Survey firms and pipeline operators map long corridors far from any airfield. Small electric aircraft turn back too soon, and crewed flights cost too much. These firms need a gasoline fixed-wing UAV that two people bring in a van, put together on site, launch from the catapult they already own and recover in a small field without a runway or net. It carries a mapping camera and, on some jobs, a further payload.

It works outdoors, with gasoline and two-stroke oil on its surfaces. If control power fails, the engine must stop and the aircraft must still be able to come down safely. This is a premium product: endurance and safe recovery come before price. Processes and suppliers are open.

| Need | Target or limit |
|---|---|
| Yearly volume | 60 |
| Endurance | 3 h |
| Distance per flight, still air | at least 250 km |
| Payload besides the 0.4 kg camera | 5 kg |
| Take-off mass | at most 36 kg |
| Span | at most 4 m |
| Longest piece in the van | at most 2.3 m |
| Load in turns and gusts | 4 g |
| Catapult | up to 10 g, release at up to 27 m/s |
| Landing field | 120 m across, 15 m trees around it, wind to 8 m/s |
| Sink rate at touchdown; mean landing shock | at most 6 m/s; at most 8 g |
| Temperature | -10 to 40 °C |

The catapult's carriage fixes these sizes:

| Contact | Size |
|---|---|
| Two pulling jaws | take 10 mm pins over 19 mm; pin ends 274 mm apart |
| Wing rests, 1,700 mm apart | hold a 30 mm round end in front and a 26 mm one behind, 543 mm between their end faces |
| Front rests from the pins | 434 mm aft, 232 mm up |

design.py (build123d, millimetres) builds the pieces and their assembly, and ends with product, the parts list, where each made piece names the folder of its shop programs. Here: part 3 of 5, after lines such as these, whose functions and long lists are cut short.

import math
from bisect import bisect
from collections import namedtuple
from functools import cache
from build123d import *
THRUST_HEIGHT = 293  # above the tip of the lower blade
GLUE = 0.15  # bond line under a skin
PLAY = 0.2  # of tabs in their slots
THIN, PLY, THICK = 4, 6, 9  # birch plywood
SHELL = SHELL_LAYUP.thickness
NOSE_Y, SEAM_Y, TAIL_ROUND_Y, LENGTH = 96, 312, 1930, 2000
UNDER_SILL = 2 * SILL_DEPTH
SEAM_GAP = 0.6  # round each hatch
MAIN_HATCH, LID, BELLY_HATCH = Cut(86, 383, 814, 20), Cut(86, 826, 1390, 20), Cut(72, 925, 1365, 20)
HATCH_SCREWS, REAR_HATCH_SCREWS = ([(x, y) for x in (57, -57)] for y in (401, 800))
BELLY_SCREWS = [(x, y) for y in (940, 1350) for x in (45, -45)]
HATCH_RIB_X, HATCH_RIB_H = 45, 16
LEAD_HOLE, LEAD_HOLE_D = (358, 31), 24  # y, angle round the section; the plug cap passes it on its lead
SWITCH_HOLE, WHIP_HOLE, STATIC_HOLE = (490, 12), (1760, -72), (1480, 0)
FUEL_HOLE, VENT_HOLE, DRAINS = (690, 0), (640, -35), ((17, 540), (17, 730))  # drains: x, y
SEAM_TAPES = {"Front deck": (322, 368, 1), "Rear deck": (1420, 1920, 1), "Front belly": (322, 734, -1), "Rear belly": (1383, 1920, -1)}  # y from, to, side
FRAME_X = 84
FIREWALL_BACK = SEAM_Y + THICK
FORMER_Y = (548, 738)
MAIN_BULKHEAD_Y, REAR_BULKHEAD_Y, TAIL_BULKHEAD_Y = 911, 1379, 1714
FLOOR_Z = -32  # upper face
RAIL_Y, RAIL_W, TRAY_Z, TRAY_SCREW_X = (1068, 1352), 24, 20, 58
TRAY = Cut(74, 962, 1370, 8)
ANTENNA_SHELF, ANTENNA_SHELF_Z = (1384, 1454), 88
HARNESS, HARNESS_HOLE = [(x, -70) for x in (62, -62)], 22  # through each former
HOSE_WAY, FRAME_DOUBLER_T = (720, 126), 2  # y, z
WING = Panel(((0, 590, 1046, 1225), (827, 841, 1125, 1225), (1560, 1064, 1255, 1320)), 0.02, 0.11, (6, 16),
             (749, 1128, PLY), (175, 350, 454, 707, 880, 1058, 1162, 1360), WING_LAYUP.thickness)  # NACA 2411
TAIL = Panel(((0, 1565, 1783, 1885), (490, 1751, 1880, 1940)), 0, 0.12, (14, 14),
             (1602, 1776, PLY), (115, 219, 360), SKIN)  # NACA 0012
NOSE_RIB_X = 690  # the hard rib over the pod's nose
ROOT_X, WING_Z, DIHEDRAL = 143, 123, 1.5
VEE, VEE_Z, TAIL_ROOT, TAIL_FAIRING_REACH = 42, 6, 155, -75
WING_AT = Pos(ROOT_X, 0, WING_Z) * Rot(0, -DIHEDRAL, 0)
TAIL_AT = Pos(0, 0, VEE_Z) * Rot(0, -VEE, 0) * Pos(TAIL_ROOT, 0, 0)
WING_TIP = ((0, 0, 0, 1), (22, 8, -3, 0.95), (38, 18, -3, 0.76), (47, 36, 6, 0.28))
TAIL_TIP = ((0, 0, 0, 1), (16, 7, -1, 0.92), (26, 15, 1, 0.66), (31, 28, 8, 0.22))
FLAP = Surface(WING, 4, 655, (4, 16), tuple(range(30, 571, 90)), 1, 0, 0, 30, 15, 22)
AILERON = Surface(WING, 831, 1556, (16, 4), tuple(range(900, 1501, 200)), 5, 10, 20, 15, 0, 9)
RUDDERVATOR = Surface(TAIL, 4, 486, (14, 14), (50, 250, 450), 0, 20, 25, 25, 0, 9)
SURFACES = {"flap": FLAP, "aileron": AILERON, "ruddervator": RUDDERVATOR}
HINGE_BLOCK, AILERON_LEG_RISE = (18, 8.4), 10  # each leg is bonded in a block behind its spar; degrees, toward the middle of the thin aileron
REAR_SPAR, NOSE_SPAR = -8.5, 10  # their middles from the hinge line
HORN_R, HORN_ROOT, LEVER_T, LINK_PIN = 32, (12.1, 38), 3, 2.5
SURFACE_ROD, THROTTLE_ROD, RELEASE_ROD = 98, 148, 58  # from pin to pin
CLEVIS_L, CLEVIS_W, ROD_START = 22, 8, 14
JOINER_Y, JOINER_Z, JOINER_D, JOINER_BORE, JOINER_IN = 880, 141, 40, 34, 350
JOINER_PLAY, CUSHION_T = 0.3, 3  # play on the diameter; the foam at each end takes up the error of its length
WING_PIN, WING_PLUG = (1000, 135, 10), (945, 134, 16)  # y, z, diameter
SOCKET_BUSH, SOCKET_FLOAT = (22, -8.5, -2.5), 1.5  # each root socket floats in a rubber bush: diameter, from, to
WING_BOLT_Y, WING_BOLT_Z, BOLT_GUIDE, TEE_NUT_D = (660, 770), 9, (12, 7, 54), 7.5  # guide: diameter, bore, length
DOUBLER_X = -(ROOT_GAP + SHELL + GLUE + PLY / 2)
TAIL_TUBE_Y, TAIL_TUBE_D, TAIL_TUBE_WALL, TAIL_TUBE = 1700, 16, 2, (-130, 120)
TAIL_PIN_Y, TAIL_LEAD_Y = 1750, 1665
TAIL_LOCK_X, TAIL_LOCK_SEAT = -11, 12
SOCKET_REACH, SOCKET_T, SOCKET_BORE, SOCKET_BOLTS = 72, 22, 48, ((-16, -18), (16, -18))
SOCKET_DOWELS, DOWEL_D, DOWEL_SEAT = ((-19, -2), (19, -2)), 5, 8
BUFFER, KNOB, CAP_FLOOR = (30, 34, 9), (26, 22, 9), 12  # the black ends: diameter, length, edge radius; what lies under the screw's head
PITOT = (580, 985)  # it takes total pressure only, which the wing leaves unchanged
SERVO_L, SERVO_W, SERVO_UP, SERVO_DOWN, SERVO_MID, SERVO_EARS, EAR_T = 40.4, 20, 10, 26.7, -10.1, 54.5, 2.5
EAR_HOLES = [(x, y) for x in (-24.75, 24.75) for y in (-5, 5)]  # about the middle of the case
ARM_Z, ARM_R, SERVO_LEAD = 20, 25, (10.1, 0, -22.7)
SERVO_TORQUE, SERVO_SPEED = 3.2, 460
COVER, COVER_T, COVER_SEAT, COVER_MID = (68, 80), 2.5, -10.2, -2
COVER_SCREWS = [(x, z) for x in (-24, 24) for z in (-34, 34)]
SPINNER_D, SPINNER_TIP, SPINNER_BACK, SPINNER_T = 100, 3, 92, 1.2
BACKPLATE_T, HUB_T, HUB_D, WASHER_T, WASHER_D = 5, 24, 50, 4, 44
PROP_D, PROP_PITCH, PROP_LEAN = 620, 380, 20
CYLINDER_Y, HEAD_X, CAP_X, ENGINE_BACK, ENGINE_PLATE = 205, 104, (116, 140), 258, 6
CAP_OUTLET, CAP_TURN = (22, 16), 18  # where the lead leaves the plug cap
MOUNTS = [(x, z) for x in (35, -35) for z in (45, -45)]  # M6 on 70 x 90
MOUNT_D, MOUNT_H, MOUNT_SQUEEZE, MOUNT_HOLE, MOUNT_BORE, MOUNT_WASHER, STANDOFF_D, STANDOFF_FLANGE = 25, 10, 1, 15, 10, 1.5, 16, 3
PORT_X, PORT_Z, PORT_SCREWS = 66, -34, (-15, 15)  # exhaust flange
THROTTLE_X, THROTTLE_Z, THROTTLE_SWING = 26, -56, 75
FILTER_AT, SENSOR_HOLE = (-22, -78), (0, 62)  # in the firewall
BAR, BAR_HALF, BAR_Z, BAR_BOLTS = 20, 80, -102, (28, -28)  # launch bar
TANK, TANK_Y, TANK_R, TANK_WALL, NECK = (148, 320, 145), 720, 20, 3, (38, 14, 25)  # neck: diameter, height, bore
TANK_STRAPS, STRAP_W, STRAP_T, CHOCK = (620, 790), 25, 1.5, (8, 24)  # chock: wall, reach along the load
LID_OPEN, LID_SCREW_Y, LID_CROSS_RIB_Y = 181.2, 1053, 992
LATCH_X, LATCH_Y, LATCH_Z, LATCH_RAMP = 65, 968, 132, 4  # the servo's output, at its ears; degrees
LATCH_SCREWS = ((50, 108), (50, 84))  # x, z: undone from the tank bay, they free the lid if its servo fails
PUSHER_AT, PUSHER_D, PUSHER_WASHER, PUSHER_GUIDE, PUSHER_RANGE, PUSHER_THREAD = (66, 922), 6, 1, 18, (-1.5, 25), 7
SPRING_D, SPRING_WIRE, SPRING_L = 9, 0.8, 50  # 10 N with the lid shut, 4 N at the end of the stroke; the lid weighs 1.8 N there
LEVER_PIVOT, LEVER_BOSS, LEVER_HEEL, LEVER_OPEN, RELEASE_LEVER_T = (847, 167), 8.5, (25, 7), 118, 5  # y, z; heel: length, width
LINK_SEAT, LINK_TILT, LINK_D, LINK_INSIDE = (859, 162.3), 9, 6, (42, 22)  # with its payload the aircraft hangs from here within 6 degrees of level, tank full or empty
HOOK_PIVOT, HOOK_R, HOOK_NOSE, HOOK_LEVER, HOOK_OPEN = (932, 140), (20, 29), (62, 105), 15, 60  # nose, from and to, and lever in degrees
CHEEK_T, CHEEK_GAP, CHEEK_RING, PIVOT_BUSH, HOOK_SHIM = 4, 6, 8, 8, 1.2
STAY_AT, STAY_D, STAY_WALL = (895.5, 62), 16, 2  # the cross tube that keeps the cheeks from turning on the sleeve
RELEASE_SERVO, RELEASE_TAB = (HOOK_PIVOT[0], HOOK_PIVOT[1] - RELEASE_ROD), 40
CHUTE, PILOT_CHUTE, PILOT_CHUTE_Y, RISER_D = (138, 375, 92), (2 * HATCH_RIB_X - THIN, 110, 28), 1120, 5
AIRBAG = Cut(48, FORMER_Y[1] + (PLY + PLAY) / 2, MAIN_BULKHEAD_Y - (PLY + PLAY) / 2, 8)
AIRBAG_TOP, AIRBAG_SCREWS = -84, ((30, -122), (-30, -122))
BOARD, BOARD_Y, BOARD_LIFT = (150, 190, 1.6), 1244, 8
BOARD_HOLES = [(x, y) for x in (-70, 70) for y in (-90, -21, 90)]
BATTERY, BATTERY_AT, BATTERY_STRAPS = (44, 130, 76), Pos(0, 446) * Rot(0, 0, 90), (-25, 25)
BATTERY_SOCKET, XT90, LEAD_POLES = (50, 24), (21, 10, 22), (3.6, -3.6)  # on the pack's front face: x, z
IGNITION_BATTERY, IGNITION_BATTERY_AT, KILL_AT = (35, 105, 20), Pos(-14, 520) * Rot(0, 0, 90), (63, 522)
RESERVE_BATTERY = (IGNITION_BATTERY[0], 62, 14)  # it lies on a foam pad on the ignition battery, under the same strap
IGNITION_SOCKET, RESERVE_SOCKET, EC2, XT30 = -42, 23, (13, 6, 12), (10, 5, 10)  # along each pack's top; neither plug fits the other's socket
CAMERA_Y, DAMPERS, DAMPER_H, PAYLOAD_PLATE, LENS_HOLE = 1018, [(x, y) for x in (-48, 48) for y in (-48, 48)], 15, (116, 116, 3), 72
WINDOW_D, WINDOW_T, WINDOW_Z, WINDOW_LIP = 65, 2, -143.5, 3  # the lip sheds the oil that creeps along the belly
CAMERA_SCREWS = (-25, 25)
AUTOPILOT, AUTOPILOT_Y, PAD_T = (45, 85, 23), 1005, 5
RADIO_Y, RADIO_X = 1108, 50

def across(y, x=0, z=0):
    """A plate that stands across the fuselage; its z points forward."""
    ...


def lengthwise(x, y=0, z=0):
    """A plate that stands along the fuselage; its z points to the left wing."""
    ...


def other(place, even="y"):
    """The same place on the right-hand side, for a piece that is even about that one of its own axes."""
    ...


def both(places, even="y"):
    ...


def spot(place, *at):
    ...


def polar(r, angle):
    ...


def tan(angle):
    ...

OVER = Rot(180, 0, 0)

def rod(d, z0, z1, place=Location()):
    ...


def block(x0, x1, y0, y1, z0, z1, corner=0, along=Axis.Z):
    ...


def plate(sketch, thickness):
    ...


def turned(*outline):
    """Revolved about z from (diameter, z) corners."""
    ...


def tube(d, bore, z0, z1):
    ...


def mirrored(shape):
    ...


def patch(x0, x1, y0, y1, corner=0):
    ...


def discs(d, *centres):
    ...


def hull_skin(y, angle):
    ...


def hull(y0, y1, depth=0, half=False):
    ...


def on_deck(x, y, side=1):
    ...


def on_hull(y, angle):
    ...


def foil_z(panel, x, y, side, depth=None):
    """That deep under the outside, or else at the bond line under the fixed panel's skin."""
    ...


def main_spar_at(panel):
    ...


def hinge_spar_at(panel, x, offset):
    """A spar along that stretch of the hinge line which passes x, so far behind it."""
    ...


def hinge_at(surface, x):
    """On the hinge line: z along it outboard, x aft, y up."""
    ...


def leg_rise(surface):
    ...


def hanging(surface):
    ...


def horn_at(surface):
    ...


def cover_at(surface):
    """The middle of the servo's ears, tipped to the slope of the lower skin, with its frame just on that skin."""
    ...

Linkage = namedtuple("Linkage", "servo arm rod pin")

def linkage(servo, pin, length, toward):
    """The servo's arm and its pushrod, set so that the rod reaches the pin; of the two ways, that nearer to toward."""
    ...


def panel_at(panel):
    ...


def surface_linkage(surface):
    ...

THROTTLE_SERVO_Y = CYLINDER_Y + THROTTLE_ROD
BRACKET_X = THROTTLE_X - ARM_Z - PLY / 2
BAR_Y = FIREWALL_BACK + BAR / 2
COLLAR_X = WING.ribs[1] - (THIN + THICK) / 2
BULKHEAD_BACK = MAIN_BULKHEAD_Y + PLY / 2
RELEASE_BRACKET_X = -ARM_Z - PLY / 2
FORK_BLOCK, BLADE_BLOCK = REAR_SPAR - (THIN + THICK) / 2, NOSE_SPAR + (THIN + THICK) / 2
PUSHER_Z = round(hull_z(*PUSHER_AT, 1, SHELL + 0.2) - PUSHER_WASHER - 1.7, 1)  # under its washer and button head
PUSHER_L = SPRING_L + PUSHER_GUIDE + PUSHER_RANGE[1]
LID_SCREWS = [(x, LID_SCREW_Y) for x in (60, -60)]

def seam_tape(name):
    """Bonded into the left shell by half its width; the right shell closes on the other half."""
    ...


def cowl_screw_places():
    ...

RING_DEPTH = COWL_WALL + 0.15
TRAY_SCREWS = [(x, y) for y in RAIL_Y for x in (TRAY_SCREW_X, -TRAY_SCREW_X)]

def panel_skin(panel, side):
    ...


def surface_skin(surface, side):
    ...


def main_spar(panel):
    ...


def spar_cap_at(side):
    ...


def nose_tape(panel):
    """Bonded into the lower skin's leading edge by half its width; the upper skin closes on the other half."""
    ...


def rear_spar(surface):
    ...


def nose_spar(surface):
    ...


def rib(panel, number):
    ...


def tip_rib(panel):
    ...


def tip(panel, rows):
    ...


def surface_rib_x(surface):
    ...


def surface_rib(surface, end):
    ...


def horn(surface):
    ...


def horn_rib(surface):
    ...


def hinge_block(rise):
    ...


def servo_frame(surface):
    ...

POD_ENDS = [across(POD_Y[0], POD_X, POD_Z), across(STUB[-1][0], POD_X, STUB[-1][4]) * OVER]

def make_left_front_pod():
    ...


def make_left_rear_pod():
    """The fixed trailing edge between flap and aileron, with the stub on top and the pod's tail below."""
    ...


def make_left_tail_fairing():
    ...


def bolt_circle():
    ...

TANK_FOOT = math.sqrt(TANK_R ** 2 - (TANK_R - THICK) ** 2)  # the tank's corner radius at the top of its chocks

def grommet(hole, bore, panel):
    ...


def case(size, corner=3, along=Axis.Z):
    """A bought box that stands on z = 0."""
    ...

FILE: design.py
def make_parachute_pack():
    return case(CHUTE, 28, None)


def make_pilot_chute():
    return case(PILOT_CHUTE, 4, None)


def airbag_ends():
    return [end for at in AIRBAG_SCREWS for end in (across(AIRBAG.y0, *at), across(AIRBAG.y1, *at) * OVER)]


def make_airbag_pack():
    """Bag and blower in their box; the filling bag pushes the cover, which is flush with the belly, off its tape."""
    with BuildPart() as part:
        add(block(-AIRBAG.half, AIRBAG.half, AIRBAG.y0, AIRBAG.y1, -160, AIRBAG_TOP, AIRBAG.corner))
        add(hull(AIRBAG.y0 - 10, AIRBAG.y1 + 10), mode=Mode.INTERSECT)
        add([rod(4, -10, 0, end) for end in airbag_ends()], mode=Mode.SUBTRACT)
    return part.part


# ======== Electrics and payload

def make_power_board():
    with BuildPart() as part:
        with BuildSketch():
            RectangleRounded(*BOARD[:2], 3)
            with Locations(*BOARD_HOLES):
                Circle(1.6, mode=Mode.SUBTRACT)
        extrude(amount=BOARD[2])
    return part.part


def make_board_standoff():
    with BuildPart() as part:
        with BuildSketch():
            RegularPolygon(2.75, 6, major_radius=False)
        extrude(amount=BOARD_LIFT)
        add(rod(3, -8, 0))
        add(rod(3, 2, BOARD_LIFT), mode=Mode.SUBTRACT)
    return part.part


def battery_socket_at():
    return across(BATTERY_AT.position.Y - BATTERY[0] / 2, *BATTERY_SOCKET)


def make_flight_battery():
    with BuildPart() as part:
        add(case(BATTERY, 4, Axis.Y))
        add((Pos(0, 0, FLOOR_Z) * BATTERY_AT).inverse() * battery_socket_at() * plug_nose(XT90, 8), mode=Mode.SUBTRACT)
    return part.part


def plug_nose(size, deep):
    return block(1 - size[0] / 2, size[0] / 2 - 1, 1 - size[1] / 2, size[1] / 2 - 1, -deep, 1, 1)


def lead_plug(size):
    with BuildPart() as part:
        add([case(size, 1.5), plug_nose(size, 7.5)])
    return part.part


def make_battery_plug():
    return lead_plug(XT90)


def make_ignition_plug():
    return lead_plug(EC2)


def make_reserve_plug():
    return lead_plug(XT30)


def small_battery(size, socket, plug):
    with BuildPart() as part:
        add(case(size, 4, Axis.Y))
        add(Pos(0, socket, size[2]) * plug_nose(plug, 8), mode=Mode.SUBTRACT)
    return part.part


def make_ignition_battery():
    return small_battery(IGNITION_BATTERY, IGNITION_SOCKET, EC2)


def make_reserve_battery():
    return small_battery(RESERVE_BATTERY, RESERVE_SOCKET, XT30)


def make_reserve_pad():
    with BuildSketch() as sketch:
        RectangleRounded(RESERVE_BATTERY[0] - 6, RESERVE_BATTERY[1], 3)
    return plate(sketch.sketch, CUSHION_T)


def make_ignition_module():
    return case((70, 45, 25))


def make_kill_switch():
    return case((22, 40, 10))


def make_autopilot():
    with BuildPart() as part:
        add([case((*AUTOPILOT[:2], 14)), case((38, 38, AUTOPILOT[2]))])
    return part.part


def make_autopilot_pad():
    with BuildSketch() as sketch:
        RectangleRounded(*AUTOPILOT[:2], 3)
    return plate(sketch.sketch, PAD_T)


def make_rtk_receiver():
    return case((36, 50, 14))


def make_data_radio():
    with BuildPart() as part:
        add(case((36, 50, 18)))
        with Locations((0, 0, 18)), GridLocations(5, 0, 6, 1):
            Box(2.5, 60, 6, mode=Mode.SUBTRACT)
    return part.part


def make_control_receiver():
    return case((26, 40, 10))


def make_satellite_antenna():
    return turned((0, 0), (60, 0), (60, 12), (44, 21), (0, 21))


def make_whip_antenna():
    return turned((0, -9), (6, -9), (6, 0), (12, 0), (12, 14), (6, 22), (4, 75), (0, 75))


def make_ignition_switch():
    with BuildPart() as part:
        add([block(-6.5, 6.5, -4, 4, -13, -SHELL - 0.1), rod(6, -3, 5), rod(3, 5, 14), block(-5, 5, -0.4, 0.4, -18, -13)])
    return part.part


def make_pitot_tube():
    with BuildPart() as part:
        add([rod(6.3, -36, 8), rod(22, -2, 0), rod(5, -5, 80, across(0, 0, -33))])
    return part.part


def make_static_port():
    return turned((1, -12), (4, -12), (4, 0.1), (14, 0.1), (12, 1), (1, 1))


def make_socket_bush():
    return tube(SOCKET_BUSH[0], WING_PLUG[2] + 0.1, *SOCKET_BUSH[1:])


def make_wing_socket():
    with BuildPart() as part:
        add(turned((0, -18), (WING_PLUG[2], -18), (WING_PLUG[2], -0.5), (11.2, -0.5), (11.2, -9), (0, -9)))
        add(block(-1.2, 1.2, 5, 6.8, -9, 0), mode=Mode.SUBTRACT)  # keyway
    return part.part


def make_wing_plug():
    with BuildPart() as part:
        add(turned((0, -8.9), (8.6, -8.9), (11, -6.9), (11, 0), (WING_PLUG[2], 0), (WING_PLUG[2], 14), (0, 14)))
        add(block(-1, 1, 5, 6.5, -6, 0))  # key
    return part.part


def make_payload_plate():
    with BuildSketch() as sketch:
        RectangleRounded(*PAYLOAD_PLATE[:2], 8)
        add(discs(6.6, *DAMPERS) + discs(4.5, *((x, 0) for x in CAMERA_SCREWS)) + [patch(-34, 34, s * 16, s * 46, 8) for s in (1, -1)], mode=Mode.SUBTRACT)
    return plate(sketch.sketch, PAYLOAD_PLATE[2])


def make_payload_damper():
    return turned((0, -18), (6, -18), (6, 0), (20, 0), (20, DAMPER_H), (6, DAMPER_H), (6, DAMPER_H + 18), (0, DAMPER_H + 18))


def make_camera():
    with BuildPart() as part:
        add([case((100, 74, 43), 6), turned((0, 43), (62, 43), (62, 56), (58, 58), (58, 82), (48, 82), (46, 79), (0, 79))])
        add([rod(4, 0, 7, Pos(x, 0)) for x in CAMERA_SCREWS], mode=Mode.SUBTRACT)
    return part.part


# ======== Fasteners

def screw(d, length, head, high, key, crown=0.3):
    with BuildPart() as part:
        add(turned((0, -length), (d, -length), (d, 0), (head, 0), (head, high - min(crown, high - 0.3)), (head - 2 * crown, high), (0, high)))
        with BuildSketch(Plane.XY.offset(high)):
            RegularPolygon(key / 2, 6, major_radius=False)
        extrude(amount=-0.55 * high, mode=Mode.SUBTRACT)
    return part.part


def cap_screw(d, length):
    head, key = {2.5: (4.5, 2), 3: (5.5, 2.5), 4: (7, 3), 5: (8.5, 4), 6: (10, 5)}[d]
    return screw(d, length, head, d, key)


def button_screw(d, length):
    return screw(d, length, 1.9 * d, 0.55 * d, d / 2 + 0.5, 0.42 * d)


def tapping_screw(d, length):
    with BuildPart() as part:
        add(turned((0, -length), (0.2 * d, -length), (d, 0.8 * d - length), (d, 0), (1.9 * d, 0), (1.9 * d, 0.48 * d), (1.25 * d, 0.83 * d), (0, 0.83 * d)))
        with Locations((0, 0, 0.83 * d)):
            Box(d, 0.2 * d, 0.8 * d, mode=Mode.SUBTRACT)
            Box(0.2 * d, d, 0.8 * d, mode=Mode.SUBTRACT)
    return part.part


def nut(d, flats, high, collar=0):
    with BuildPart() as part:
        with BuildSketch():
            RegularPolygon(flats / 2, 6, major_radius=False)
        extrude(amount=high)
        if collar:
            add(rod(0.9 * flats, high, collar))
        Hole(d / 2)
    return part.part


def anchor_nut(d):
    """A self-locking nut on a flange that is bonded on."""
    return turned((d, 0), (4 * d, 0), (4 * d, 1.2), (1.8 * d, 1.2), (1.8 * d, 1.5 * d), (d, 1.5 * d))


# ======== Pieces that share a form

def make_left_wing_upper_skin():
    return panel_skin(WING, 1)


def make_right_wing_upper_skin():
    return mirrored(make_left_wing_upper_skin())


def make_right_wing_lower_skin():
    return mirrored(panel_skin(WING, -1))


def make_left_wing_tip():
    return tip(WING, WING_TIP)


def make_right_wing_tip():
    return mirrored(make_left_wing_tip())


def make_wing_spar():
    return main_spar(WING)


def make_wing_tip_rib():
    return tip_rib(WING)


def make_wing_rib_1():
    return rib(WING, 1)


def make_wing_rib_2():
    return rib(WING, 2)


def make_wing_rib_3():
    return rib(WING, 3)


def make_wing_rib_4():
    return rib(WING, 4)


def make_wing_rib_5():
    return rib(WING, 5)


def make_wing_rib_6():
    return rib(WING, 6)


def make_wing_rib_7():
    return rib(WING, 7)


def make_wing_rib_8():
    return rib(WING, 8)


def make_left_tail_upper_skin():
    return panel_skin(TAIL, 1)


def make_right_tail_upper_skin():
    return mirrored(make_left_tail_upper_skin())


def make_left_tail_lower_skin():
    return panel_skin(TAIL, -1)


def make_right_tail_lower_skin():
    return mirrored(panel_skin(TAIL, -1))


def make_left_tail_tip():
    return tip(TAIL, TAIL_TIP)


def make_right_tail_tip():
    return mirrored(make_left_tail_tip())


def make_tail_spar():
    return main_spar(TAIL)


def make_tail_tip_rib():
    return tip_rib(TAIL)


def make_tail_rib_1():
    return rib(TAIL, 1)


def make_tail_rib_2():
    return rib(TAIL, 2)


def make_tail_rib_3():
    return rib(TAIL, 3)


def make_left_flap_upper_skin():
    return surface_skin(FLAP, 1)


def make_right_flap_upper_skin():
    return mirrored(make_left_flap_upper_skin())


def make_left_flap_lower_skin():
    return surface_skin(FLAP, -1)


def make_right_flap_lower_skin():
    return mirrored(make_left_flap_lower_skin())


def make_flap_hinge_spar():
    return rear_spar(FLAP)


def make_flap_servo_frame():
    return servo_frame(FLAP)


def make_flap_spar():
    return nose_spar(FLAP)


def make_flap_inner_rib():
    return surface_rib(FLAP, 0)


def make_flap_outer_rib():
    return surface_rib(FLAP, 1)


def make_flap_horn():
    return horn(FLAP)


def make_left_aileron_upper_skin():
    return surface_skin(AILERON, 1)


def make_right_aileron_upper_skin():
    return mirrored(make_left_aileron_upper_skin())


def make_left_aileron_lower_skin():
    return surface_skin(AILERON, -1)


def make_right_aileron_lower_skin():
    return mirrored(make_left_aileron_lower_skin())


def make_aileron_hinge_spar():
    return rear_spar(AILERON)


def make_aileron_servo_frame():
    return servo_frame(AILERON)


def make_aileron_spar():
    return nose_spar(AILERON)


def make_aileron_inner_rib():
    return surface_rib(AILERON, 0)


def make_aileron_outer_rib():
    return surface_rib(AILERON, 1)


def make_aileron_horn():
    return horn(AILERON)


def make_left_ruddervator_upper_skin():
    return surface_skin(RUDDERVATOR, 1)


def make_right_ruddervator_upper_skin():
    return mirrored(make_left_ruddervator_upper_skin())


def make_left_ruddervator_lower_skin():
    return surface_skin(RUDDERVATOR, -1)


def make_right_ruddervator_lower_skin():
    return mirrored(make_left_ruddervator_lower_skin())


def make_ruddervator_hinge_spar():
    return rear_spar(RUDDERVATOR)


def make_ruddervator_servo_frame():
    return servo_frame(RUDDERVATOR)


def make_ruddervator_spar():
    return nose_spar(RUDDERVATOR)


def make_ruddervator_inner_rib():
    return surface_rib(RUDDERVATOR, 0)


def make_ruddervator_outer_rib():
    return surface_rib(RUDDERVATOR, 1)


def make_ruddervator_horn():
    return horn(RUDDERVATOR)


def make_right_front_pod():
    return mirrored(make_left_front_pod())


def make_right_rear_pod():
    return mirrored(make_left_rear_pod())


def make_right_tail_fairing():
    return mirrored(make_left_tail_fairing())


def make_flap_horn_rib():
    return horn_rib(FLAP)


def make_aileron_horn_rib():
    return horn_rib(AILERON)


def make_ruddervator_horn_rib():
    return horn_rib(RUDDERVATOR)


def make_front_deck_tape():
    return seam_tape("Front deck")


def make_rear_deck_tape():
    return seam_tape("Rear deck")


def make_front_belly_tape():
    return seam_tape("Front belly")


def make_rear_belly_tape():
    return seam_tape("Rear belly")


def make_left_wing_nose_tape():
    return nose_tape(WING)


def make_right_wing_nose_tape():
    return mirrored(nose_tape(WING))


def make_tail_nose_tape():
    return nose_tape(TAIL)


def make_hinge_block():
    return hinge_block(0)


def make_aileron_hinge_block():
    return hinge_block(AILERON_LEG_RISE)


def make_tail_lead_socket():
    return make_wing_socket()


def make_tail_lead_plug():
    return make_wing_plug()


def make_cover_nut():
    return anchor_nut(3)


def make_hatch_nut():
    return anchor_nut(4)


def make_filter_nut():
    return nut(12, 18, 6)


def make_valve_nut():
    return make_filter_nut()


def make_grommet():
    return grommet(10, 7, SHELL)


def make_plug_lead_grommet():
    return grommet(LEAD_HOLE_D, 5, 2.5)


def make_harness_grommet():
    return grommet(HARNESS_HOLE, 18, PLY)


def make_firewall_grommet():
    return turned((3.2, -THICK), (11.8, -THICK), (11.8, 0), (16, 0), (16, 2), (3.2, 2))


def make_pusher_washer():
    return tube(12, 3.2, 0, PUSHER_WASHER)


def make_frame_bolt():
    return cap_screw(6, 40)


def make_engine_bolt():
    return cap_screw(6, 90)


def make_wing_screw():
    return cap_screw(6, 70)


def make_launch_bar_bolt():
    return cap_screw(6, 40)


def make_hook_pivot():
    return cap_screw(5, 25)

def make_lever_pivot():
    return make_hook_pivot()


def make_pivot_nut():
    return nut(5, 8, 4.7, 6.2)


def make_propeller_bolt():
    return cap_screw(5, 45)


def make_silencer_screw():
    return cap_screw(5, 45)


def make_buffer_screw():
    return cap_screw(4, 20)


def make_tail_screw():
    return cap_screw(4, 20)


def make_camera_screw():
    return cap_screw(4, 8)


def make_clevis_screw():
    return cap_screw(2.5, 12)


def make_spinner_screw():
    return button_screw(5, 60)


def make_hatch_screw():
    return button_screw(4, 12)


def make_rear_hatch_screw():
    return make_hatch_screw()


def make_bulkhead_screw():
    return cap_screw(4, 14)


def make_cowl_screw():
    return button_screw(3, 6)


def make_board_screw():
    return button_screw(3, 6)


def make_cover_screw():
    return button_screw(3, 12)


def make_pusher_screw():
    return button_screw(3, 6)


def make_servo_screw():
    return tapping_screw(2.9, 9.5)


def make_tray_screw():
    return tapping_screw(2.9, 13)


def make_frame_nut():
    return nut(6, 10, 5.2, 7)


def make_damper_nut():
    return make_frame_nut()


def make_clevis_screw_nut():
    return nut(2.5, 5, 2, 2.75)


def make_board_nut():
    return nut(3, 5.5, 2.4, 4)


def make_panel_nut():
    return nut(6, 10, 3)


def make_clevis_lock_nut():
    return nut(3, 5.5, 2.4)


def make_frame_washer():
    return tube(12, 6.4, 0, M6_WASHER)


def make_hatch_washer():
    return tube(12, 4.3, 0, 1)


def make_rear_hatch_washer():
    return make_hatch_washer()


def make_bulkhead_washer():
    return make_hatch_washer()


def make_insert():
    return tube(5, 4, -6, 0)


def make_latch_insert():
    return make_insert()


def make_cowl_insert():
    return tube(4, 3, -4, 0)


# ======== Where each copy stands

HERE = Location()
HUB_AT = across(SPINNER_BACK) * Rot(0, 0, 90 - PROP_LEAN)
THROTTLE_AT = lengthwise(THROTTLE_X, CYLINDER_Y, THROTTLE_Z) * Rot(0, 0, -90)
HOOK_AT, LEVER_AT = lengthwise(0, *HOOK_PIVOT), lengthwise(0, *LEVER_PIVOT)
LINK_AT = Pos(0, *LINK_SEAT) * Rot(LINK_TILT, 0, 0) * Pos(0, (LINK_INSIDE[0] + LINK_D) / 2)
LATCH_AT = Pos(LATCH_X, LATCH_Y, LATCH_Z) * Rot(0, 0, 90)
ON_FLOOR = Pos(0, 0, FLOOR_Z)
TANK_AT = Pos(0, TANK_Y, FLOOR_Z + TANK[2] / 2)
STOPPER_AT = TANK_AT * Pos(0, 0, TANK[2] / 2 + NECK[1])
BOARD_AT = Pos(0, BOARD_Y, FLOOR_Z + BOARD_LIFT)
PAYLOAD_AT = Pos(0, CAMERA_Y, FLOOR_Z - THIN - DAMPER_H)
VALVE_AT = lengthwise(*hull_skin(*FUEL_HOLE))
RESERVE_AT = ON_FLOOR * IGNITION_BATTERY_AT * Pos(0, 0, IGNITION_BATTERY[2] + CUSHION_T)
IGNITION_PLUG_AT, RESERVE_PLUG_AT = RESERVE_AT * Pos(0, IGNITION_SOCKET, -CUSHION_T), RESERVE_AT * Pos(0, RESERVE_SOCKET, RESERVE_BATTERY[2])
CAP_AT = lengthwise(CAP_X[0], CYLINDER_Y) * Rot(0, 0, CAP_TURN)
PITOT_AT = WING_AT * Pos(*PITOT, foil_z(WING, *PITOT, -1, -GLUE)) * Rot(2, 0, 0)  # its flange follows the skin
M6_WASHER = 1.6
PUSHER_ENDS = Pos(*PUSHER_AT, PUSHER_Z), Pos(*PUSHER_AT, PUSHER_Z - PUSHER_L) * OVER


@cache
def linkages():
    """Left flap, aileron and ruddervator, the same on the right, throttle, canopy release."""
    left = [surface_linkage(s) for s in SURFACES.values()]
    throttle = linkage(lengthwise(THROTTLE_X - ARM_Z, THROTTLE_SERVO_Y, THROTTLE_Z) * Rot(0, 0, 180), spot(THROTTLE_AT, ARM_R, 0, 0), THROTTLE_ROD, (0, 0, -1))
    release = linkage(lengthwise(-ARM_Z, *RELEASE_SERVO) * Rot(0, 0, 90), spot(HOOK_AT, *polar(ARM_R, HOOK_LEVER), 0), RELEASE_ROD, (0, 1, 0))
    return [*left, *(Linkage(*map(other, link)) for link in left), throttle, release]


def airframe_places():
    fixed = ("Left shell", "Right shell", "Deck sill", "Belly sill", "Main hatch", "Parachute lid", "Payload hatch", "Cowl", "Cowl ring",
             "Left cowl liner", "Right cowl liner", "Heat shield", "Window bezel", *(name + " tape" for name in SEAM_TAPES))
    hatch_screws = [on_deck(x, y) for x, y in HATCH_SCREWS] + [on_deck(x, y, -1) for x, y in BELLY_SCREWS]
    lid_screws, rear_screws = ([on_deck(x, y) for x, y in screws] for screws in (LID_SCREWS, REAR_HATCH_SCREWS))
    guides = both([WING_AT * lengthwise(DOUBLER_X - PLY / 2, y, WING_BOLT_Z) * OVER for y in WING_BOLT_Y])
    return {
        **{name: [HERE] for name in fixed},
        "Side frame": [lengthwise(FRAME_X), lengthwise(-FRAME_X)],
        **{name: both(lengthwise(FRAME_X + (THIN + FRAME_DOUBLER_T) / 2), "z") for name in ("Frame doubler", "Launch doubler")},
        "Firewall": [across(SEAM_Y + THICK / 2)],
        "Front former": [across(FORMER_Y[0])],
        "Tank former": [across(FORMER_Y[1])],
        "Main bulkhead": [across(MAIN_BULKHEAD_Y)],
        "Rear bulkhead": [across(REAR_BULKHEAD_Y)],
        "Tail bulkhead": [across(TAIL_BULKHEAD_Y)],
        "Tank floor": [Pos(0, 0, FLOOR_Z - THIN / 2)],
        "Avionics deck": [Pos(0, 0, FLOOR_Z - THIN / 2)],
        "Tray rail": [Pos(0, y, TRAY_Z - PLY / 2) for y in RAIL_Y],
        "Antenna shelf": [Pos(0, 0, ANTENNA_SHELF_Z - THIN / 2)],
        "Parachute tray": [Pos(0, 0, TRAY_Z + THIN / 2)],
        "Tray screw": [Pos(x, y, TRAY_Z + THIN) for x, y in TRAY_SCREWS],
        "Throttle bracket": [lengthwise(BRACKET_X)],
        "Keel skid": [lengthwise(0)],
        "Tail skid": [lengthwise(0)],
        **{name: both(lengthwise(HATCH_RIB_X), "z") for name in ("Main hatch rib", "Payload hatch rib", "Lid rib")},
        "Lid cross rib": [across(LID_CROSS_RIB_Y)],
        "Lanyard eye": [p * Pos(0, 0, -SHELL - 0.1) * OVER for p in lid_screws],
        "Hatch nut": [p * Pos(0, 0, -UNDER_SILL) * OVER for p in hatch_screws + rear_screws],
        "Hatch washer": hatch_screws + lid_screws,
        "Hatch screw": [p * Pos(0, 0, 1) for p in hatch_screws + lid_screws],
        "Rear hatch washer": rear_screws,
        "Rear hatch screw": [p * Pos(0, 0, 1) for p in rear_screws],
        "Camera window": [Pos(0, CAMERA_Y, WINDOW_Z)],
        "Cowl insert": [p * Pos(0, 0, -RING_DEPTH - 0.1) for p in cowl_screw_places()],
        "Cowl screw": cowl_screw_places(),
        "Launch bar": [Pos(0, BAR_Y, BAR_Z)],
        "Launch peg": both(lengthwise(BAR_HALF, BAR_Y, BAR_Z)),
        "Launch bar bolt": [across(SEAM_Y - M6_WASHER, x, BAR_Z) for x in BAR_BOLTS],
        "Centre sleeve": [lengthwise(0, JOINER_Y, JOINER_Z)],
        "Wing joiner": [lengthwise(0, JOINER_Y, JOINER_Z)],
        "Root doubler": both(WING_AT * lengthwise(DOUBLER_X), "z"),
        "Wing socket": both(lengthwise(ROOT_X, *WING_PLUG[:2]), "x"),
        "Socket bush": both([lengthwise(ROOT_X, *WING_PLUG[:2]), TAIL_AT * lengthwise(0, TAIL_LEAD_Y)]),
        "Wing screw guide": guides,
        "Wing screw": [p * Pos(0, 0, BOLT_GUIDE[2]) for p in guides],
        "Socket dowel": [across(TAIL_BULKHEAD_Y + PLY / 2, x, VEE_Z + z) for x, z in SOCKET_DOWELS],
        "Tail socket": [across(TAIL_TUBE_Y, 0, VEE_Z)],
    }


def wing_and_tail_places():
    at = {}

    def handed(name, place):
        at["Left " + name], at["Right " + name] = [place], [other(place, "x")]

    for name, panel in (("wing", WING), ("tail", TAIL)):
        place = panel_at(panel)
        for piece in ("upper skin", "lower skin", "tip"):
            handed(f"{name} {piece}", place)
        plates = {"spar": main_spar_at(panel), "root rib": lengthwise(PLY / 2), "tip rib": lengthwise(panel.rows[-1][0] - THIN / 2),
                  **{f"rib {k + 1}": lengthwise(x) for k, x in enumerate(panel.ribs)}}
        at |= {f"{name.title()} {piece}": both(place * p, "z") for piece, p in plates.items()}
    for name, s in SURFACES.items():
        fixed, moving = panel_at(s.panel), panel_at(s.panel) * hanging(s)
        for piece in ("upper skin", "lower skin"):
            handed(f"{name} {piece}", moving)
        plates = {"hinge spar": fixed * hinge_spar_at(s.panel, s.x0, REAR_SPAR), "servo frame": fixed * cover_at(s) * across(COVER_SEAT + THIN / 2),
                  "spar": moving * hinge_spar_at(s.panel, s.x0, NOSE_SPAR), "horn": moving * horn_at(s),
                  "inner rib": moving * lengthwise(surface_rib_x(s)[0]), "outer rib": moving * lengthwise(surface_rib_x(s)[1])}
        at |= {f"{name.title()} {piece}": both(p, "z") for piece, p in plates.items()}
        at[f"{name.title()} horn rib"] = both([plates["horn"] * Pos(0, 0, side * (LEVER_T + PLAY + THIN) / 2) for side in (1, -1)], "z")
    handed("wing nose tape", WING_AT)
    handed("front pod", WING_AT)
    handed("rear pod", WING_AT)
    handed("tail fairing", TAIL_AT)
    covers = both([panel_at(s.panel) * cover_at(s) for s in SURFACES.values()], "x")
    pod_ends = both([WING_AT * end for end in POD_ENDS])
    forks = [panel_at(s.panel) * hinge_at(s, x) for s in SURFACES.values() for x in s.hinges]
    blades = [(panel_at(s.panel) * hanging(s) * hinge_at(s, x), leg_rise(s)) for s in SURFACES.values() for x in s.hinges]
    blocks = [(p * Pos(BLADE_BLOCK, BLADE_BLOCK * tan(rise)) * Rot(0, 90, 0), rise) for p, rise in blades]
    return at | {
        "Hinge fork": both(forks, "z"),
        "Hinge blade": both([p * Rot(0, 0, rise) for p, rise in blades], "z"),
        "Hinge block": both([p * Pos(FORK_BLOCK, 0) * Rot(0, 90, 0) for p in forks], "x") + both([p for p, rise in blocks if not rise], "x"),
        "Aileron hinge block": both([p for p, rise in blocks if rise], "x"),
        "Tail nose tape": both(TAIL_AT, "z"),
        "Servo cover": covers,
        "Cover screw": [c * across(COVER_SEAT - COVER_T, x, COVER_MID + z) for c in covers for x, z in COVER_SCREWS],
        "Cover nut": [c * across(COVER_SEAT + THIN, x, COVER_MID + z) * OVER for c in covers for x, z in COVER_SCREWS],
        "Spar cap": both([WING_AT * spar_cap_at(side) for side in (1, -1)], "z"),
        "Nose rib": both(WING_AT * lengthwise(NOSE_RIB_X), "z"),
        "Sleeve collar": both(WING_AT * lengthwise(COLLAR_X), "z"),
        "Wing sleeve": both(lengthwise(ROOT_X, JOINER_Y, JOINER_Z)),
        "Sleeve plug": both(lengthwise(ROOT_X + JOINER_IN + PLY / 2, JOINER_Y, JOINER_Z)),
        "Joiner cushion": both(lengthwise(ROOT_X + JOINER_IN - CUSHION_T / 2, JOINER_Y, JOINER_Z)),
        "Wing pin": both(lengthwise(ROOT_X, *WING_PIN[:2])),
        "Wing plug": both(lengthwise(ROOT_X, *WING_PLUG[:2]), "x"),
        "Wing tee nut": both([WING_AT * lengthwise(PLY, y, WING_BOLT_Z) for y in WING_BOLT_Y]),
        "Pod buffer": pod_ends[::2],
        "Pod knob": pod_ends[1::2],
        "Buffer screw": [end * Pos(0, 0, CAP_FLOOR) for end in pod_ends],
        "Insert": pod_ends,
        "Pitot tube": [PITOT_AT],
        "Tail tube": both(TAIL_AT * lengthwise(0, TAIL_TUBE_Y), "x"),
        **{name: both(TAIL_AT * lengthwise(0, TAIL_LEAD_Y), "x") for name in ("Tail lead socket", "Tail lead plug")},
        "Tail pin": both(TAIL_AT * lengthwise(-16, TAIL_PIN_Y)),
        "Tail screw": both(TAIL_AT * Pos(TAIL_LOCK_X, TAIL_TUBE_Y, TAIL_LOCK_SEAT)),
    }


def drive_places():
    links = linkages()
    servos = [link.servo for link in links] + [LATCH_AT]
    clevises = [p for link in links for p in (link.rod, link.pin)]
    ports = both(Pos(PORT_X, CYLINDER_Y, PORT_Z), "x")
    sockets = [(x, VEE_Z + z) for x, z in SOCKET_BOLTS]
    cheek = CHEEK_GAP / 2 + CHEEK_T
    rear_mounts = [across(FIREWALL_BACK, x, z) * OVER for x, z in MOUNTS]
    washers = [across(TAIL_BULKHEAD_Y + PLY / 2, x, z) * OVER for x, z in sockets]
    small_washers = ([across(BULKHEAD_BACK - PLY, *at) for at in LATCH_SCREWS] + [across(FORMER_Y[1] - PLY / 2, *at) for at in AIRBAG_SCREWS]
                     + [across(BULKHEAD_BACK, *at) * OVER for at in AIRBAG_SCREWS])
    return {
        "Servo case": servos,
        "Servo output": [link.arm for link in links] + [LATCH_AT * Rot(0, 0, 90)],
        "Servo screw": [s * Pos(SERVO_MID + x, y, EAR_T) for s in servos for x, y in EAR_HOLES],
        "Clevis": clevises,
        "Clevis lock nut": [c * lengthwise(CLEVIS_L) for c in clevises],
        "Clevis screw": [c * Pos(0, 0, CLEVIS_W / 2) for c in clevises],
        "Clevis screw nut": [c * Pos(0, 0, -CLEVIS_W / 2) * OVER for c in clevises],
        **{name: [link.rod * lengthwise(ROD_START) * OVER for link in some]
           for name, some in (("Surface pushrod", links[:6]), ("Throttle pushrod", links[6:7]), ("Release pushrod", links[7:]))},
        "Engine": [HERE],
        "Crankshaft": [HUB_AT],
        "Throttle lever": [THROTTLE_AT],
        "Left silencer": ports[:1],
        "Right silencer": ports[1:],
        "Silencer screw": [p * Pos(0, y, -36) * OVER for p in ports for y in PORT_SCREWS],
        "Spark plug": both(lengthwise(HEAD_X, CYLINDER_Y)),
        "Plug cap": both(CAP_AT),
        "Plug cap boot": both(CAP_AT * Pos(0, 0, CAP_X[1] - CAP_X[0])),
        "Engine mount": [across(SEAM_Y, x, z) for x, z in MOUNTS] + rear_mounts,
        "Mount washer": [p * Pos(0, 0, MOUNT_H) for p in rear_mounts],
        "Engine standoff": [across(SEAM_Y - MOUNT_H, x, z) for x, z in MOUNTS],
        "Engine bolt": [across(ENGINE_BACK - ENGINE_PLATE, x, z) for x, z in MOUNTS],
        "Frame bolt": [across(TAIL_TUBE_Y - SOCKET_T / 2, x, z) for x, z in sockets],
        "Frame washer": washers + [across(SEAM_Y, x, BAR_Z) for x in BAR_BOLTS],
        "Frame nut": [p * Pos(0, 0, MOUNT_H + MOUNT_WASHER) for p in rear_mounts] + [w * Pos(0, 0, M6_WASHER) for w in washers]
                     + [across(BAR_Y + BAR / 2, x, BAR_Z) * OVER for x in BAR_BOLTS],
        "Bulkhead washer": small_washers,
        "Bulkhead screw": [w * Pos(0, 0, 1) for w in small_washers],
        "Spinner backplate": [HUB_AT],
        "Propeller": [HUB_AT * Pos(0, 0, BACKPLATE_T)],
        "Propeller washer": [HUB_AT * Pos(0, 0, BACKPLATE_T + HUB_T)],
        "Propeller bolt": [HUB_AT * Pos(x, y, BACKPLATE_T + HUB_T + WASHER_T) for x, y in bolt_circle()],
        "Spinner": [HUB_AT * Pos(0, 0, SPINNER_BACK - SPINNER_TIP) * OVER],
        "Spinner spacer": [HUB_AT],
        "Spinner screw": [HUB_AT * Pos(0, 0, SPINNER_BACK - SPINNER_TIP)],
        **{name: [HERE] for name in ("Lid hinge", "Latch bracket", "Airbag pack")},
        "Latch insert": [across(BULKHEAD_BACK, *at) for at in LATCH_SCREWS],
        "Lid pusher": [PUSHER_ENDS[0]],
        "Lid spring": [Pos(*PUSHER_AT, PUSHER_Z - SPRING_L)],
        "Pusher washer": list(PUSHER_ENDS),
        "Pusher screw": [end * Pos(0, 0, PUSHER_WASHER) for end in PUSHER_ENDS],
        "Release cheek": [lengthwise(s * (CHEEK_GAP + CHEEK_T) / 2) for s in (-1, 1)],
        "Release lever": [LEVER_AT],
        "Release hook": [HOOK_AT],
        "Hook pivot": [HOOK_AT * Pos(0, 0, cheek)],
        "Lever pivot": [LEVER_AT * Pos(0, 0, cheek)],
        "Pivot nut": [p * Pos(0, 0, -cheek) * OVER for p in (HOOK_AT, LEVER_AT)],
        "Hook shim": [HOOK_AT * Pos(0, 0, s * (LEVER_T + CHEEK_GAP) / 4) for s in (-1, 1)],
        "Release stay": [lengthwise(0, *STAY_AT)],
        "Release bracket": [lengthwise(RELEASE_BRACKET_X)],
        "Cheek spacer": [HOOK_AT, LEVER_AT],
        "Riser link": [LINK_AT],
        "Pilot chute": [Pos(0, PILOT_CHUTE_Y, TRAY_Z + THIN + CHUTE[2] + PLAY)],
        "Parachute pack": [Pos(0, TRAY.y1 - CHUTE[1] / 2, TRAY_Z + THIN)],
    }


def equipment_places():
    under_plate = PAYLOAD_AT * Pos(0, 0, -PAYLOAD_PLATE[2])
    return {
        "Fuel tank": [TANK_AT],
        "Tank stopper": [STOPPER_AT],
        "Tank strap": [across(y, 0, FLOOR_Z) for y in TANK_STRAPS],
        **{name: [ON_FLOOR * load * Rot(0, 0, turn) * Pos(0, reach, thickness / 2) for turn in (0, 180)] for name, load, thickness, reach in (
            ("Tank chock", Pos(0, TANK_Y), THICK, TANK[1] / 2 - TANK_R + TANK_FOOT), ("Battery chock", BATTERY_AT, PLY, BATTERY[1] / 2),
            ("Ignition chock", IGNITION_BATTERY_AT, PLY, IGNITION_BATTERY[1] / 2))},
        "Fuel filter": [across(SEAM_Y, *FILTER_AT)],
        "Filter nut": [across(FIREWALL_BACK, *FILTER_AT) * OVER],
        "Fuelling valve": [VALVE_AT],
        "Valve nut": [VALVE_AT],
        "Grommet": [on_hull(*VENT_HOLE)],
        "Plug lead grommet": both(on_hull(*LEAD_HOLE)),
        "Static port": both(on_hull(*STATIC_HOLE)),
        "Harness grommet": [across(y - PLY / 2, x, z) for y in (*FORMER_Y, MAIN_BULKHEAD_Y) for x, z in HARNESS],
        "Firewall grommet": [across(SEAM_Y, *SENSOR_HOLE)],
        "Ignition module": [across(FIREWALL_BACK) * OVER],
        "Ignition battery": [ON_FLOOR * IGNITION_BATTERY_AT],
        "Ignition plug": [IGNITION_PLUG_AT],
        "Reserve battery": [RESERVE_AT],
        "Reserve pad": [RESERVE_AT * Pos(0, 0, -CUSHION_T / 2)],
        "Reserve plug": [RESERVE_PLUG_AT],
        "Ignition strap": [ON_FLOOR * IGNITION_BATTERY_AT * across(0)],
        "Kill switch": [Pos(*KILL_AT, FLOOR_Z)],
        "Ignition switch": [on_hull(*SWITCH_HOLE)],
        "Panel nut": [on_hull(*SWITCH_HOLE), on_hull(*WHIP_HOLE) * Pos(0, 0, -SHELL - 0.05) * OVER],
        "Whip antenna": [on_hull(*WHIP_HOLE)],
        "Power board": [BOARD_AT],
        "Board standoff": [BOARD_AT * Pos(x, y, -BOARD_LIFT) for x, y in BOARD_HOLES],
        "Board nut": [BOARD_AT * Pos(x, y, -BOARD_LIFT - THIN) * OVER for x, y in BOARD_HOLES],
        "Board screw": [BOARD_AT * Pos(x, y, BOARD[2]) for x, y in BOARD_HOLES],
        "Flight battery": [ON_FLOOR * BATTERY_AT],
        "Battery plug": [battery_socket_at()],
        "Battery strap": [ON_FLOOR * BATTERY_AT * across(y) for y in BATTERY_STRAPS],
        "Autopilot pad": [Pos(0, AUTOPILOT_Y, FLOOR_Z + PAD_T / 2)],
        "Autopilot": [Pos(0, AUTOPILOT_Y, FLOOR_Z + PAD_T)],
        "RTK receiver": [Pos(RADIO_X, RADIO_Y, FLOOR_Z)],
        "Data radio": [Pos(-RADIO_X, RADIO_Y, FLOOR_Z)],
        "Control receiver": [Pos(0, RADIO_Y, FLOOR_Z)],
        "Satellite antenna": [Pos(0, sum(ANTENNA_SHELF) / 2, ANTENNA_SHELF_Z)],
        "Payload plate": [PAYLOAD_AT * Pos(0, 0, -PAYLOAD_PLATE[2] / 2)],
        "Payload damper": [PAYLOAD_AT * Pos(x, y) for x, y in DAMPERS],
        "Damper nut": [under_plate * Pos(x, y) * OVER for x, y in DAMPERS] + [Pos(x, CAMERA_Y + y, FLOOR_Z) for x, y in DAMPERS],
        "Camera": [under_plate * OVER],
        "Camera screw": [PAYLOAD_AT * Pos(x, 0) for x in CAMERA_SCREWS],
    }


@cache
def places():
    return airframe_places() | wing_and_tail_places() | drive_places() | equipment_places()


def copies(name, piece):
    return [Pos(0, 0, THRUST_HEIGHT) * place * piece for place in places()[name]]


# ======== How it moves, holds and goes together

def of(name, *numbers):
    """The names of a piece's copies: those numbered, or all."""
    return [f"{name}-{k}" for k in numbers or range(1, len(places()[name]) + 1)]


def lot(name, number, size):
    """The copies of one set out of several."""
    return of(name)[(number - 1) * size:number * size]


def xyz(point):
    return [round(v, 3) for v in Vector(point) + Vector(0, 0, THRUST_HEIGHT)]


def place_of(copy):
    name, _, number = copy.rpartition("-")
    return Plane(places()[name][int(number) - 1])


SIDES = ((1, "Left"), (2, "Right"))
UP, DOWN, FORE, AFT, LEFT, RIGHT = (0, 0, 1), (0, 0, -1), (0, -1, 0), (0, 1, 0), (1, 0, 0), (-1, 0, 0)
Control = namedtuple("Control", "name kind surface side number hinges skins inside horn_ribs blocks")


def controls():
    """The six control surfaces, with the numbers of their servos and hinges."""
    found, first = [], 1
    straight, slanted = iter(of("Hinge block")[len(of("Hinge fork")):]), iter(of("Aileron hinge block"))
    for k, hand in SIDES:
        for name, s in SURFACES.items():
            found.append(Control(f"{hand.lower()} {name}", name.title(), s, k, len(found) + 1, range(first, first + len(s.hinges)),
                                 [f"{hand} {name} {half} skin-1" for half in ("upper", "lower")],
                                 [f"{name.title()} {piece}-{k}" for piece in ("spar", "inner rib", "outer rib", "horn")],
                                 lot(f"{name.title()} horn rib", k, 2), [next(slanted if leg_rise(s) else straight) for _ in s.hinges]))
            first += len(s.hinges)
    return found


def linked_axes():
    """Name, servo number and pushrod of each axis that a servo moves through a rod."""
    return [(c.name, c.number, f"Surface pushrod-{c.number}") for c in controls()] + [("throttle", 7, "Throttle pushrod-1"), ("canopy release", 8, "Release pushrod-1")]


def moving_bodies():
    bodies = {"airframe": ["Firewall-1"],
              "propeller": ["Crankshaft-1", "Spinner backplate-1", "Propeller-1", "Propeller washer-1", *of("Propeller bolt"), "Spinner-1", "Spinner spacer-1", "Spinner screw-1"],
              "throttle": ["Throttle lever-1"], "canopy release": ["Release hook-1"], "release lever": ["Release lever-1", "Riser link-1"], "lid latch": ["Servo output-9"],
              "parachute lid": ["Parachute lid-1", *of("Lid rib"), "Lid cross rib-1", *of("Lanyard eye"), *of("Hatch washer", 7, 8), *of("Hatch screw", 7, 8), "Pilot chute-1"],
              "lid pusher": ["Lid pusher-1", *of("Pusher washer"), *of("Pusher screw")],
              **{c.name: c.skins + c.inside + c.horn_ribs + c.blocks + of("Hinge blade", *c.hinges) for c in controls()}}
    for name, n, pushrod in linked_axes():
        bodies[name + " arm"] = of("Servo output", n)
        bodies[name + " rod"] = [pushrod, *(copy for piece in ("Clevis", "Clevis lock nut", "Clevis screw", "Clevis screw nut") for copy in lot(piece, n, 2))]
    return bodies


def hinge(name, copy, on="airframe", **more):
    """About the z axis of that copy."""
    return {"name": name, "type": "hinge", "on": on, "moves": name, "at": xyz(place_of(copy).origin), "axis": list(place_of(copy).z_dir), **more}


def joints():
    # The ranges of the axes that a servo moves end at its set end points, not at a stop
    return [hinge("propeller", "Crankshaft-1"),
            hinge("throttle", "Throttle lever-1", range=[-THROTTLE_SWING / 2, THROTTLE_SWING / 2]),
            *(hinge(c.name, f"Hinge fork-{c.hinges[len(c.hinges) // 2]}", range=[c.surface.hang - c.surface.down, c.surface.hang + c.surface.up]) for c in controls()),
            hinge("lid latch", "Servo output-9", range=[0, 90]),
            {"name": "parachute lid", "type": "hinge", "on": "airframe", "moves": "parachute lid", "at": xyz(spot(on_deck(0, LID.y1 + SEAM_GAP / 2), 0, 0, 0.6)), "axis": list(RIGHT),
             "range": [0, LID_OPEN], "flexes": "Lid hinge-1", "after": {"lid latch": 90}, "holds_by": ["Servo output-9", "Lid rib-1"]},
            {**hinge("lid pusher", "Lid pusher-1", range=list(PUSHER_RANGE), after={"lid latch": 90, "parachute lid": 90}), "type": "slide"},
            hinge("canopy release", "Release hook-1", range=[-HOOK_OPEN, 0]),
            hinge("release lever", "Release lever-1", range=[0, LEVER_OPEN], after={"lid latch": 90, "parachute lid": 90, "canopy release": -HOOK_OPEN},
                  holds_by=["Release hook-1", "Release lever-1"]),
            *(j for name, n, _ in linked_axes() for j in (hinge(name + " arm", f"Servo output-{n}"), hinge(name + " rod", f"Clevis-{2 * n - 1}", name + " arm")))]


def servo_drive(joint, number, leverage=1):
    """A third of the stall torque lasts."""
    return {"joint": joint, "by": [f"Servo case-{number}", f"Servo output-{number}"], "rated": round(SERVO_TORQUE * leverage / 3, 1),
            "peak": round(SERVO_TORQUE * leverage, 1), "speed": round(SERVO_SPEED / leverage), "brake": False}


def panel_parts(panel, k, hand):
    name = "wing" if panel is WING else "tail"
    own = [c for c in controls() if c.side == k and c.surface.panel is panel]
    return (own, [f"{hand} {name} {piece}-1" for piece in ("upper skin", "lower skin", "tip")],
            [f"{name.title()} {piece}-{k}" for piece in ("spar", "root rib", "tip rib")], [f"{name.title()} rib {n + 1}-{k}" for n in range(len(panel.ribs))])


def tape_of(panel, k, hand):
    return f"{hand} wing nose tape-1" if panel is WING else f"Tail nose tape-{k}"


def joins():
    def all_to(firsts, seconds, how="glue"):
        return [[a, b, how] for a in firsts for b in seconds]

    shells, frames = ["Left shell-1", "Right shell-1"], of("Side frame")
    walls = ["Firewall-1", "Front former-1", "Tank former-1", "Main bulkhead-1", "Rear bulkhead-1", "Tail bulkhead-1"]
    found = [*all_to([*walls, "Tank floor-1", "Avionics deck-1", *of("Tray rail"), "Antenna shelf-1", "Centre sleeve-1"], frames), *all_to(walls[1:3], ["Tank floor-1"]),
             *all_to([*walls, "Deck sill-1", "Belly sill-1", "Keel skid-1", "Tail skid-1"], shells), [*shells, "glue"],
             *all_to(["Cowl ring-1", "Throttle bracket-1", "Filter nut-1", "Firewall grommet-1"], ["Firewall-1"]), ["Panel nut-2", "Left shell-1", "glue"],
             *all_to([*of("Hatch nut", 1, 2, 7, 8), *walls[3:5]], ["Deck sill-1"]), *all_to(of("Hatch nut", 3, 4, 5, 6), ["Belly sill-1"]),
             *all_to(of("Main hatch rib"), ["Main hatch-1"]), *all_to([*of("Payload hatch rib"), "Window bezel-1"], ["Payload hatch-1"]),
             ["Camera window-1", "Window bezel-1", "glue"], *all_to([f"{name} tape-1" for name in SEAM_TAPES], shells), *all_to(["Heat shield-1"], [*shells, "Cowl ring-1"]),
             *all_to([*of("Lid rib"), "Lid cross rib-1", "Lid hinge-1"], ["Parachute lid-1"]), *all_to(of("Lid rib"), ["Lid cross rib-1"]), *all_to(["Lid hinge-1"], shells),
             *all_to(of("Release cheek") + of("Frame doubler"), ["Centre sleeve-1", "Release stay-1"]), ["Release bracket-1", "Main bulkhead-1", "glue"],
             *all_to(of("Socket dowel"), ["Tail socket-1"], "press"), *all_to(["Left cowl liner-1", "Right cowl liner-1"], ["Cowl-1"]),
             *all_to(of("Cowl insert"), ["Cowl ring-1"], "press"), *all_to(of("Latch insert"), ["Latch bracket-1"], "press"),  # knurled and melted in
             # These boxes sit on self-adhesive reclosable tape and pull off by hand
             *all_to(["Autopilot pad-1", "RTK receiver-1", "Data radio-1", "Control receiver-1"], ["Avionics deck-1"]), ["Ignition module-1", "Firewall-1", "glue"],
             ["Autopilot-1", "Autopilot pad-1", "glue"], ["Satellite antenna-1", "Antenna shelf-1", "glue"], ["Kill switch-1", "Tank floor-1", "glue"],
             ["Reserve pad-1", "Reserve battery-1", "glue"],
             # The straps pass through the floor and close by hook and loop
             *all_to(of("Tank strap"), ["Fuel tank-1"], "tie"), *all_to(of("Battery strap"), ["Flight battery-1"], "tie"),
             *all_to(["Ignition strap-1"], ["Ignition battery-1", "Reserve battery-1"], "tie"),
             *all_to(of("Tank chock") + of("Ignition chock") + of("Battery chock"), ["Tank floor-1"]), ["Tank stopper-1", "Fuel tank-1", "press"],
             # The plugs are held by their sprung contacts
             ["Battery plug-1", "Flight battery-1", "press"], ["Ignition plug-1", "Ignition battery-1", "press"], ["Reserve plug-1", "Reserve battery-1", "press"],
             ["Parachute pack-1", "Parachute tray-1", "rests"],
             ["Riser link-1", "Release lever-1", "linked"],
             ["Pitot tube-1", "Left wing lower skin-1", "glue"]]
    for k, hand in SIDES:
        wing_bush, tail_bush = lot("Socket bush", k, 2)
        found += [*all_to([f"Side frame-{k}", f"Root doubler-{k}", f"{hand} tail fairing-1"], [f"{hand} shell-1"]),
                  *all_to(["Centre sleeve-1", wing_bush, *lot("Wing screw guide", k, 2)], [f"Root doubler-{k}"]), [f"Wing socket-{k}", wing_bush, "glue"],
                  *all_to([f"Frame doubler-{k}", f"Launch doubler-{k}", *lot("Wing screw guide", k, 2)], [f"Side frame-{k}"]), [f"Static port-{k}", f"{hand} shell-1", "glue"],
                  *all_to([*lot("Spar cap", k, 2), f"Nose rib-{k}"], [f"Wing spar-{k}"]), *all_to([f"Nose rib-{k}"], [f"{hand} wing {half} skin-1" for half in ("upper", "lower")]),
                  *all_to([f"Wing spar-{k}", f"Wing rib 2-{k}", f"Wing sleeve-{k}"], [f"Sleeve collar-{k}"]), *all_to([f"Tail lead socket-{k}", f"{hand} tail fairing-1"], [tail_bush]),
                  *all_to([f"Wing sleeve-{k}", f"Wing pin-{k}", f"Wing plug-{k}", *lot("Wing tee nut", k, 2)], [f"Wing root rib-{k}"]),
                  *all_to([f"Wing sleeve-{k}", f"Wing pin-{k}"], [f"Wing rib 1-{k}"]), *all_to([f"Wing rib 2-{k}", f"Sleeve plug-{k}"], [f"Wing sleeve-{k}"]),
                  [f"Joiner cushion-{k}", f"Sleeve plug-{k}", "glue"],
                  *all_to([f"Tail tube-{k}", f"Tail pin-{k}", f"Tail lead plug-{k}"], [f"Tail root rib-{k}"]), [f"Tail tube-{k}", f"Tail rib 1-{k}", "glue"],
                  *all_to([f"{hand} front pod-1", f"{hand} rear pod-1"], [f"{hand} wing lower skin-1"]), [f"{hand} rear pod-1", f"{hand} wing upper skin-1", "glue"],
                  [f"Insert-{2 * k - 1}", f"{hand} front pod-1", "press"], [f"Insert-{2 * k}", f"{hand} rear pod-1", "press"],  # knurled and melted in
                  [f"Plug cap-{k}", f"Spark plug-{k}", "press"]]  # its rubber liner and a spring ring grip the plug
        for panel in (WING, TAIL):
            own, (*skins, cap), plates, ribs = panel_parts(panel, k, hand)
            found += [*all_to([*plates, *ribs, *(f"{c.kind} hinge spar-{k}" for c in own), tape_of(panel, k, hand)], skins),
                      *all_to(ribs + plates[1:2], plates[:1]), [*skins, "glue"], [cap, plates[2], "glue"]]
            for c in own:
                found += [*all_to([f"{c.kind} servo frame-{k}"], ribs[c.surface.bay:c.surface.bay + 2]), *all_to(c.inside[:3], c.skins), [*c.skins, "glue"],
                          *all_to(c.inside[3:], [c.inside[0], *c.horn_ribs]), *all_to(c.horn_ribs, [c.inside[0], *c.skins]),
                          *all_to([r for r, x in zip(ribs, panel.ribs) if (x > WING.rows[1][0]) == (c.surface is AILERON)], [f"{c.kind} hinge spar-{k}"]),
                          *all_to(of("Hinge fork", *c.hinges) + of("Hinge block", *c.hinges), [f"{c.kind} hinge spar-{k}"]), *all_to(c.blocks, c.inside[:1]),
                          *([f"Hinge fork-{h}", f"Hinge block-{h}", "glue"] for h in c.hinges), *([f"Hinge blade-{h}", b, "glue"] for h, b in zip(c.hinges, c.blocks))]
    return found


def put(what, way, travel):
    return {"put": [what] if isinstance(what, str) else what, "from": [round(v, 5) for v in way], "travel": travel}


def each(what, travel, sense=1):
    """One after the other, each along its own axis."""
    return [put(copy, place_of(copy).z_dir * sense, travel) for copy in what]


def aside(name, first, *more):
    return {"group": name, "steps": [{"put": [first] if isinstance(first, str) else first}, *more]}


def via(what, *path):
    return {"put": [what] if isinstance(what, str) else what, "path": [[round(v, 3) for v in move] for move in path]}


def swung(step, at, axis, angle):
    return {**step, "turn": {"at": xyz(at), "axis": axis, "angle": angle}}


def pushrod_steps(number, *path):
    """Lock nuts and clevises are screwed on, the rod goes in, and each clevis gets its screw and nut."""
    name, _, pushrod = linked_axes()[number - 1]
    return [aside(name + " rod", pushrod, *each(lot("Clevis lock nut", number, 2), 14, -1), *(put(c, -place_of(c).x_dir, 12) for c in lot("Clevis", number, 2))),
            via(f"@{name} rod", *path), *each(lot("Clevis screw", number, 2), 14), *each(lot("Clevis screw nut", number, 2), 4.5)]
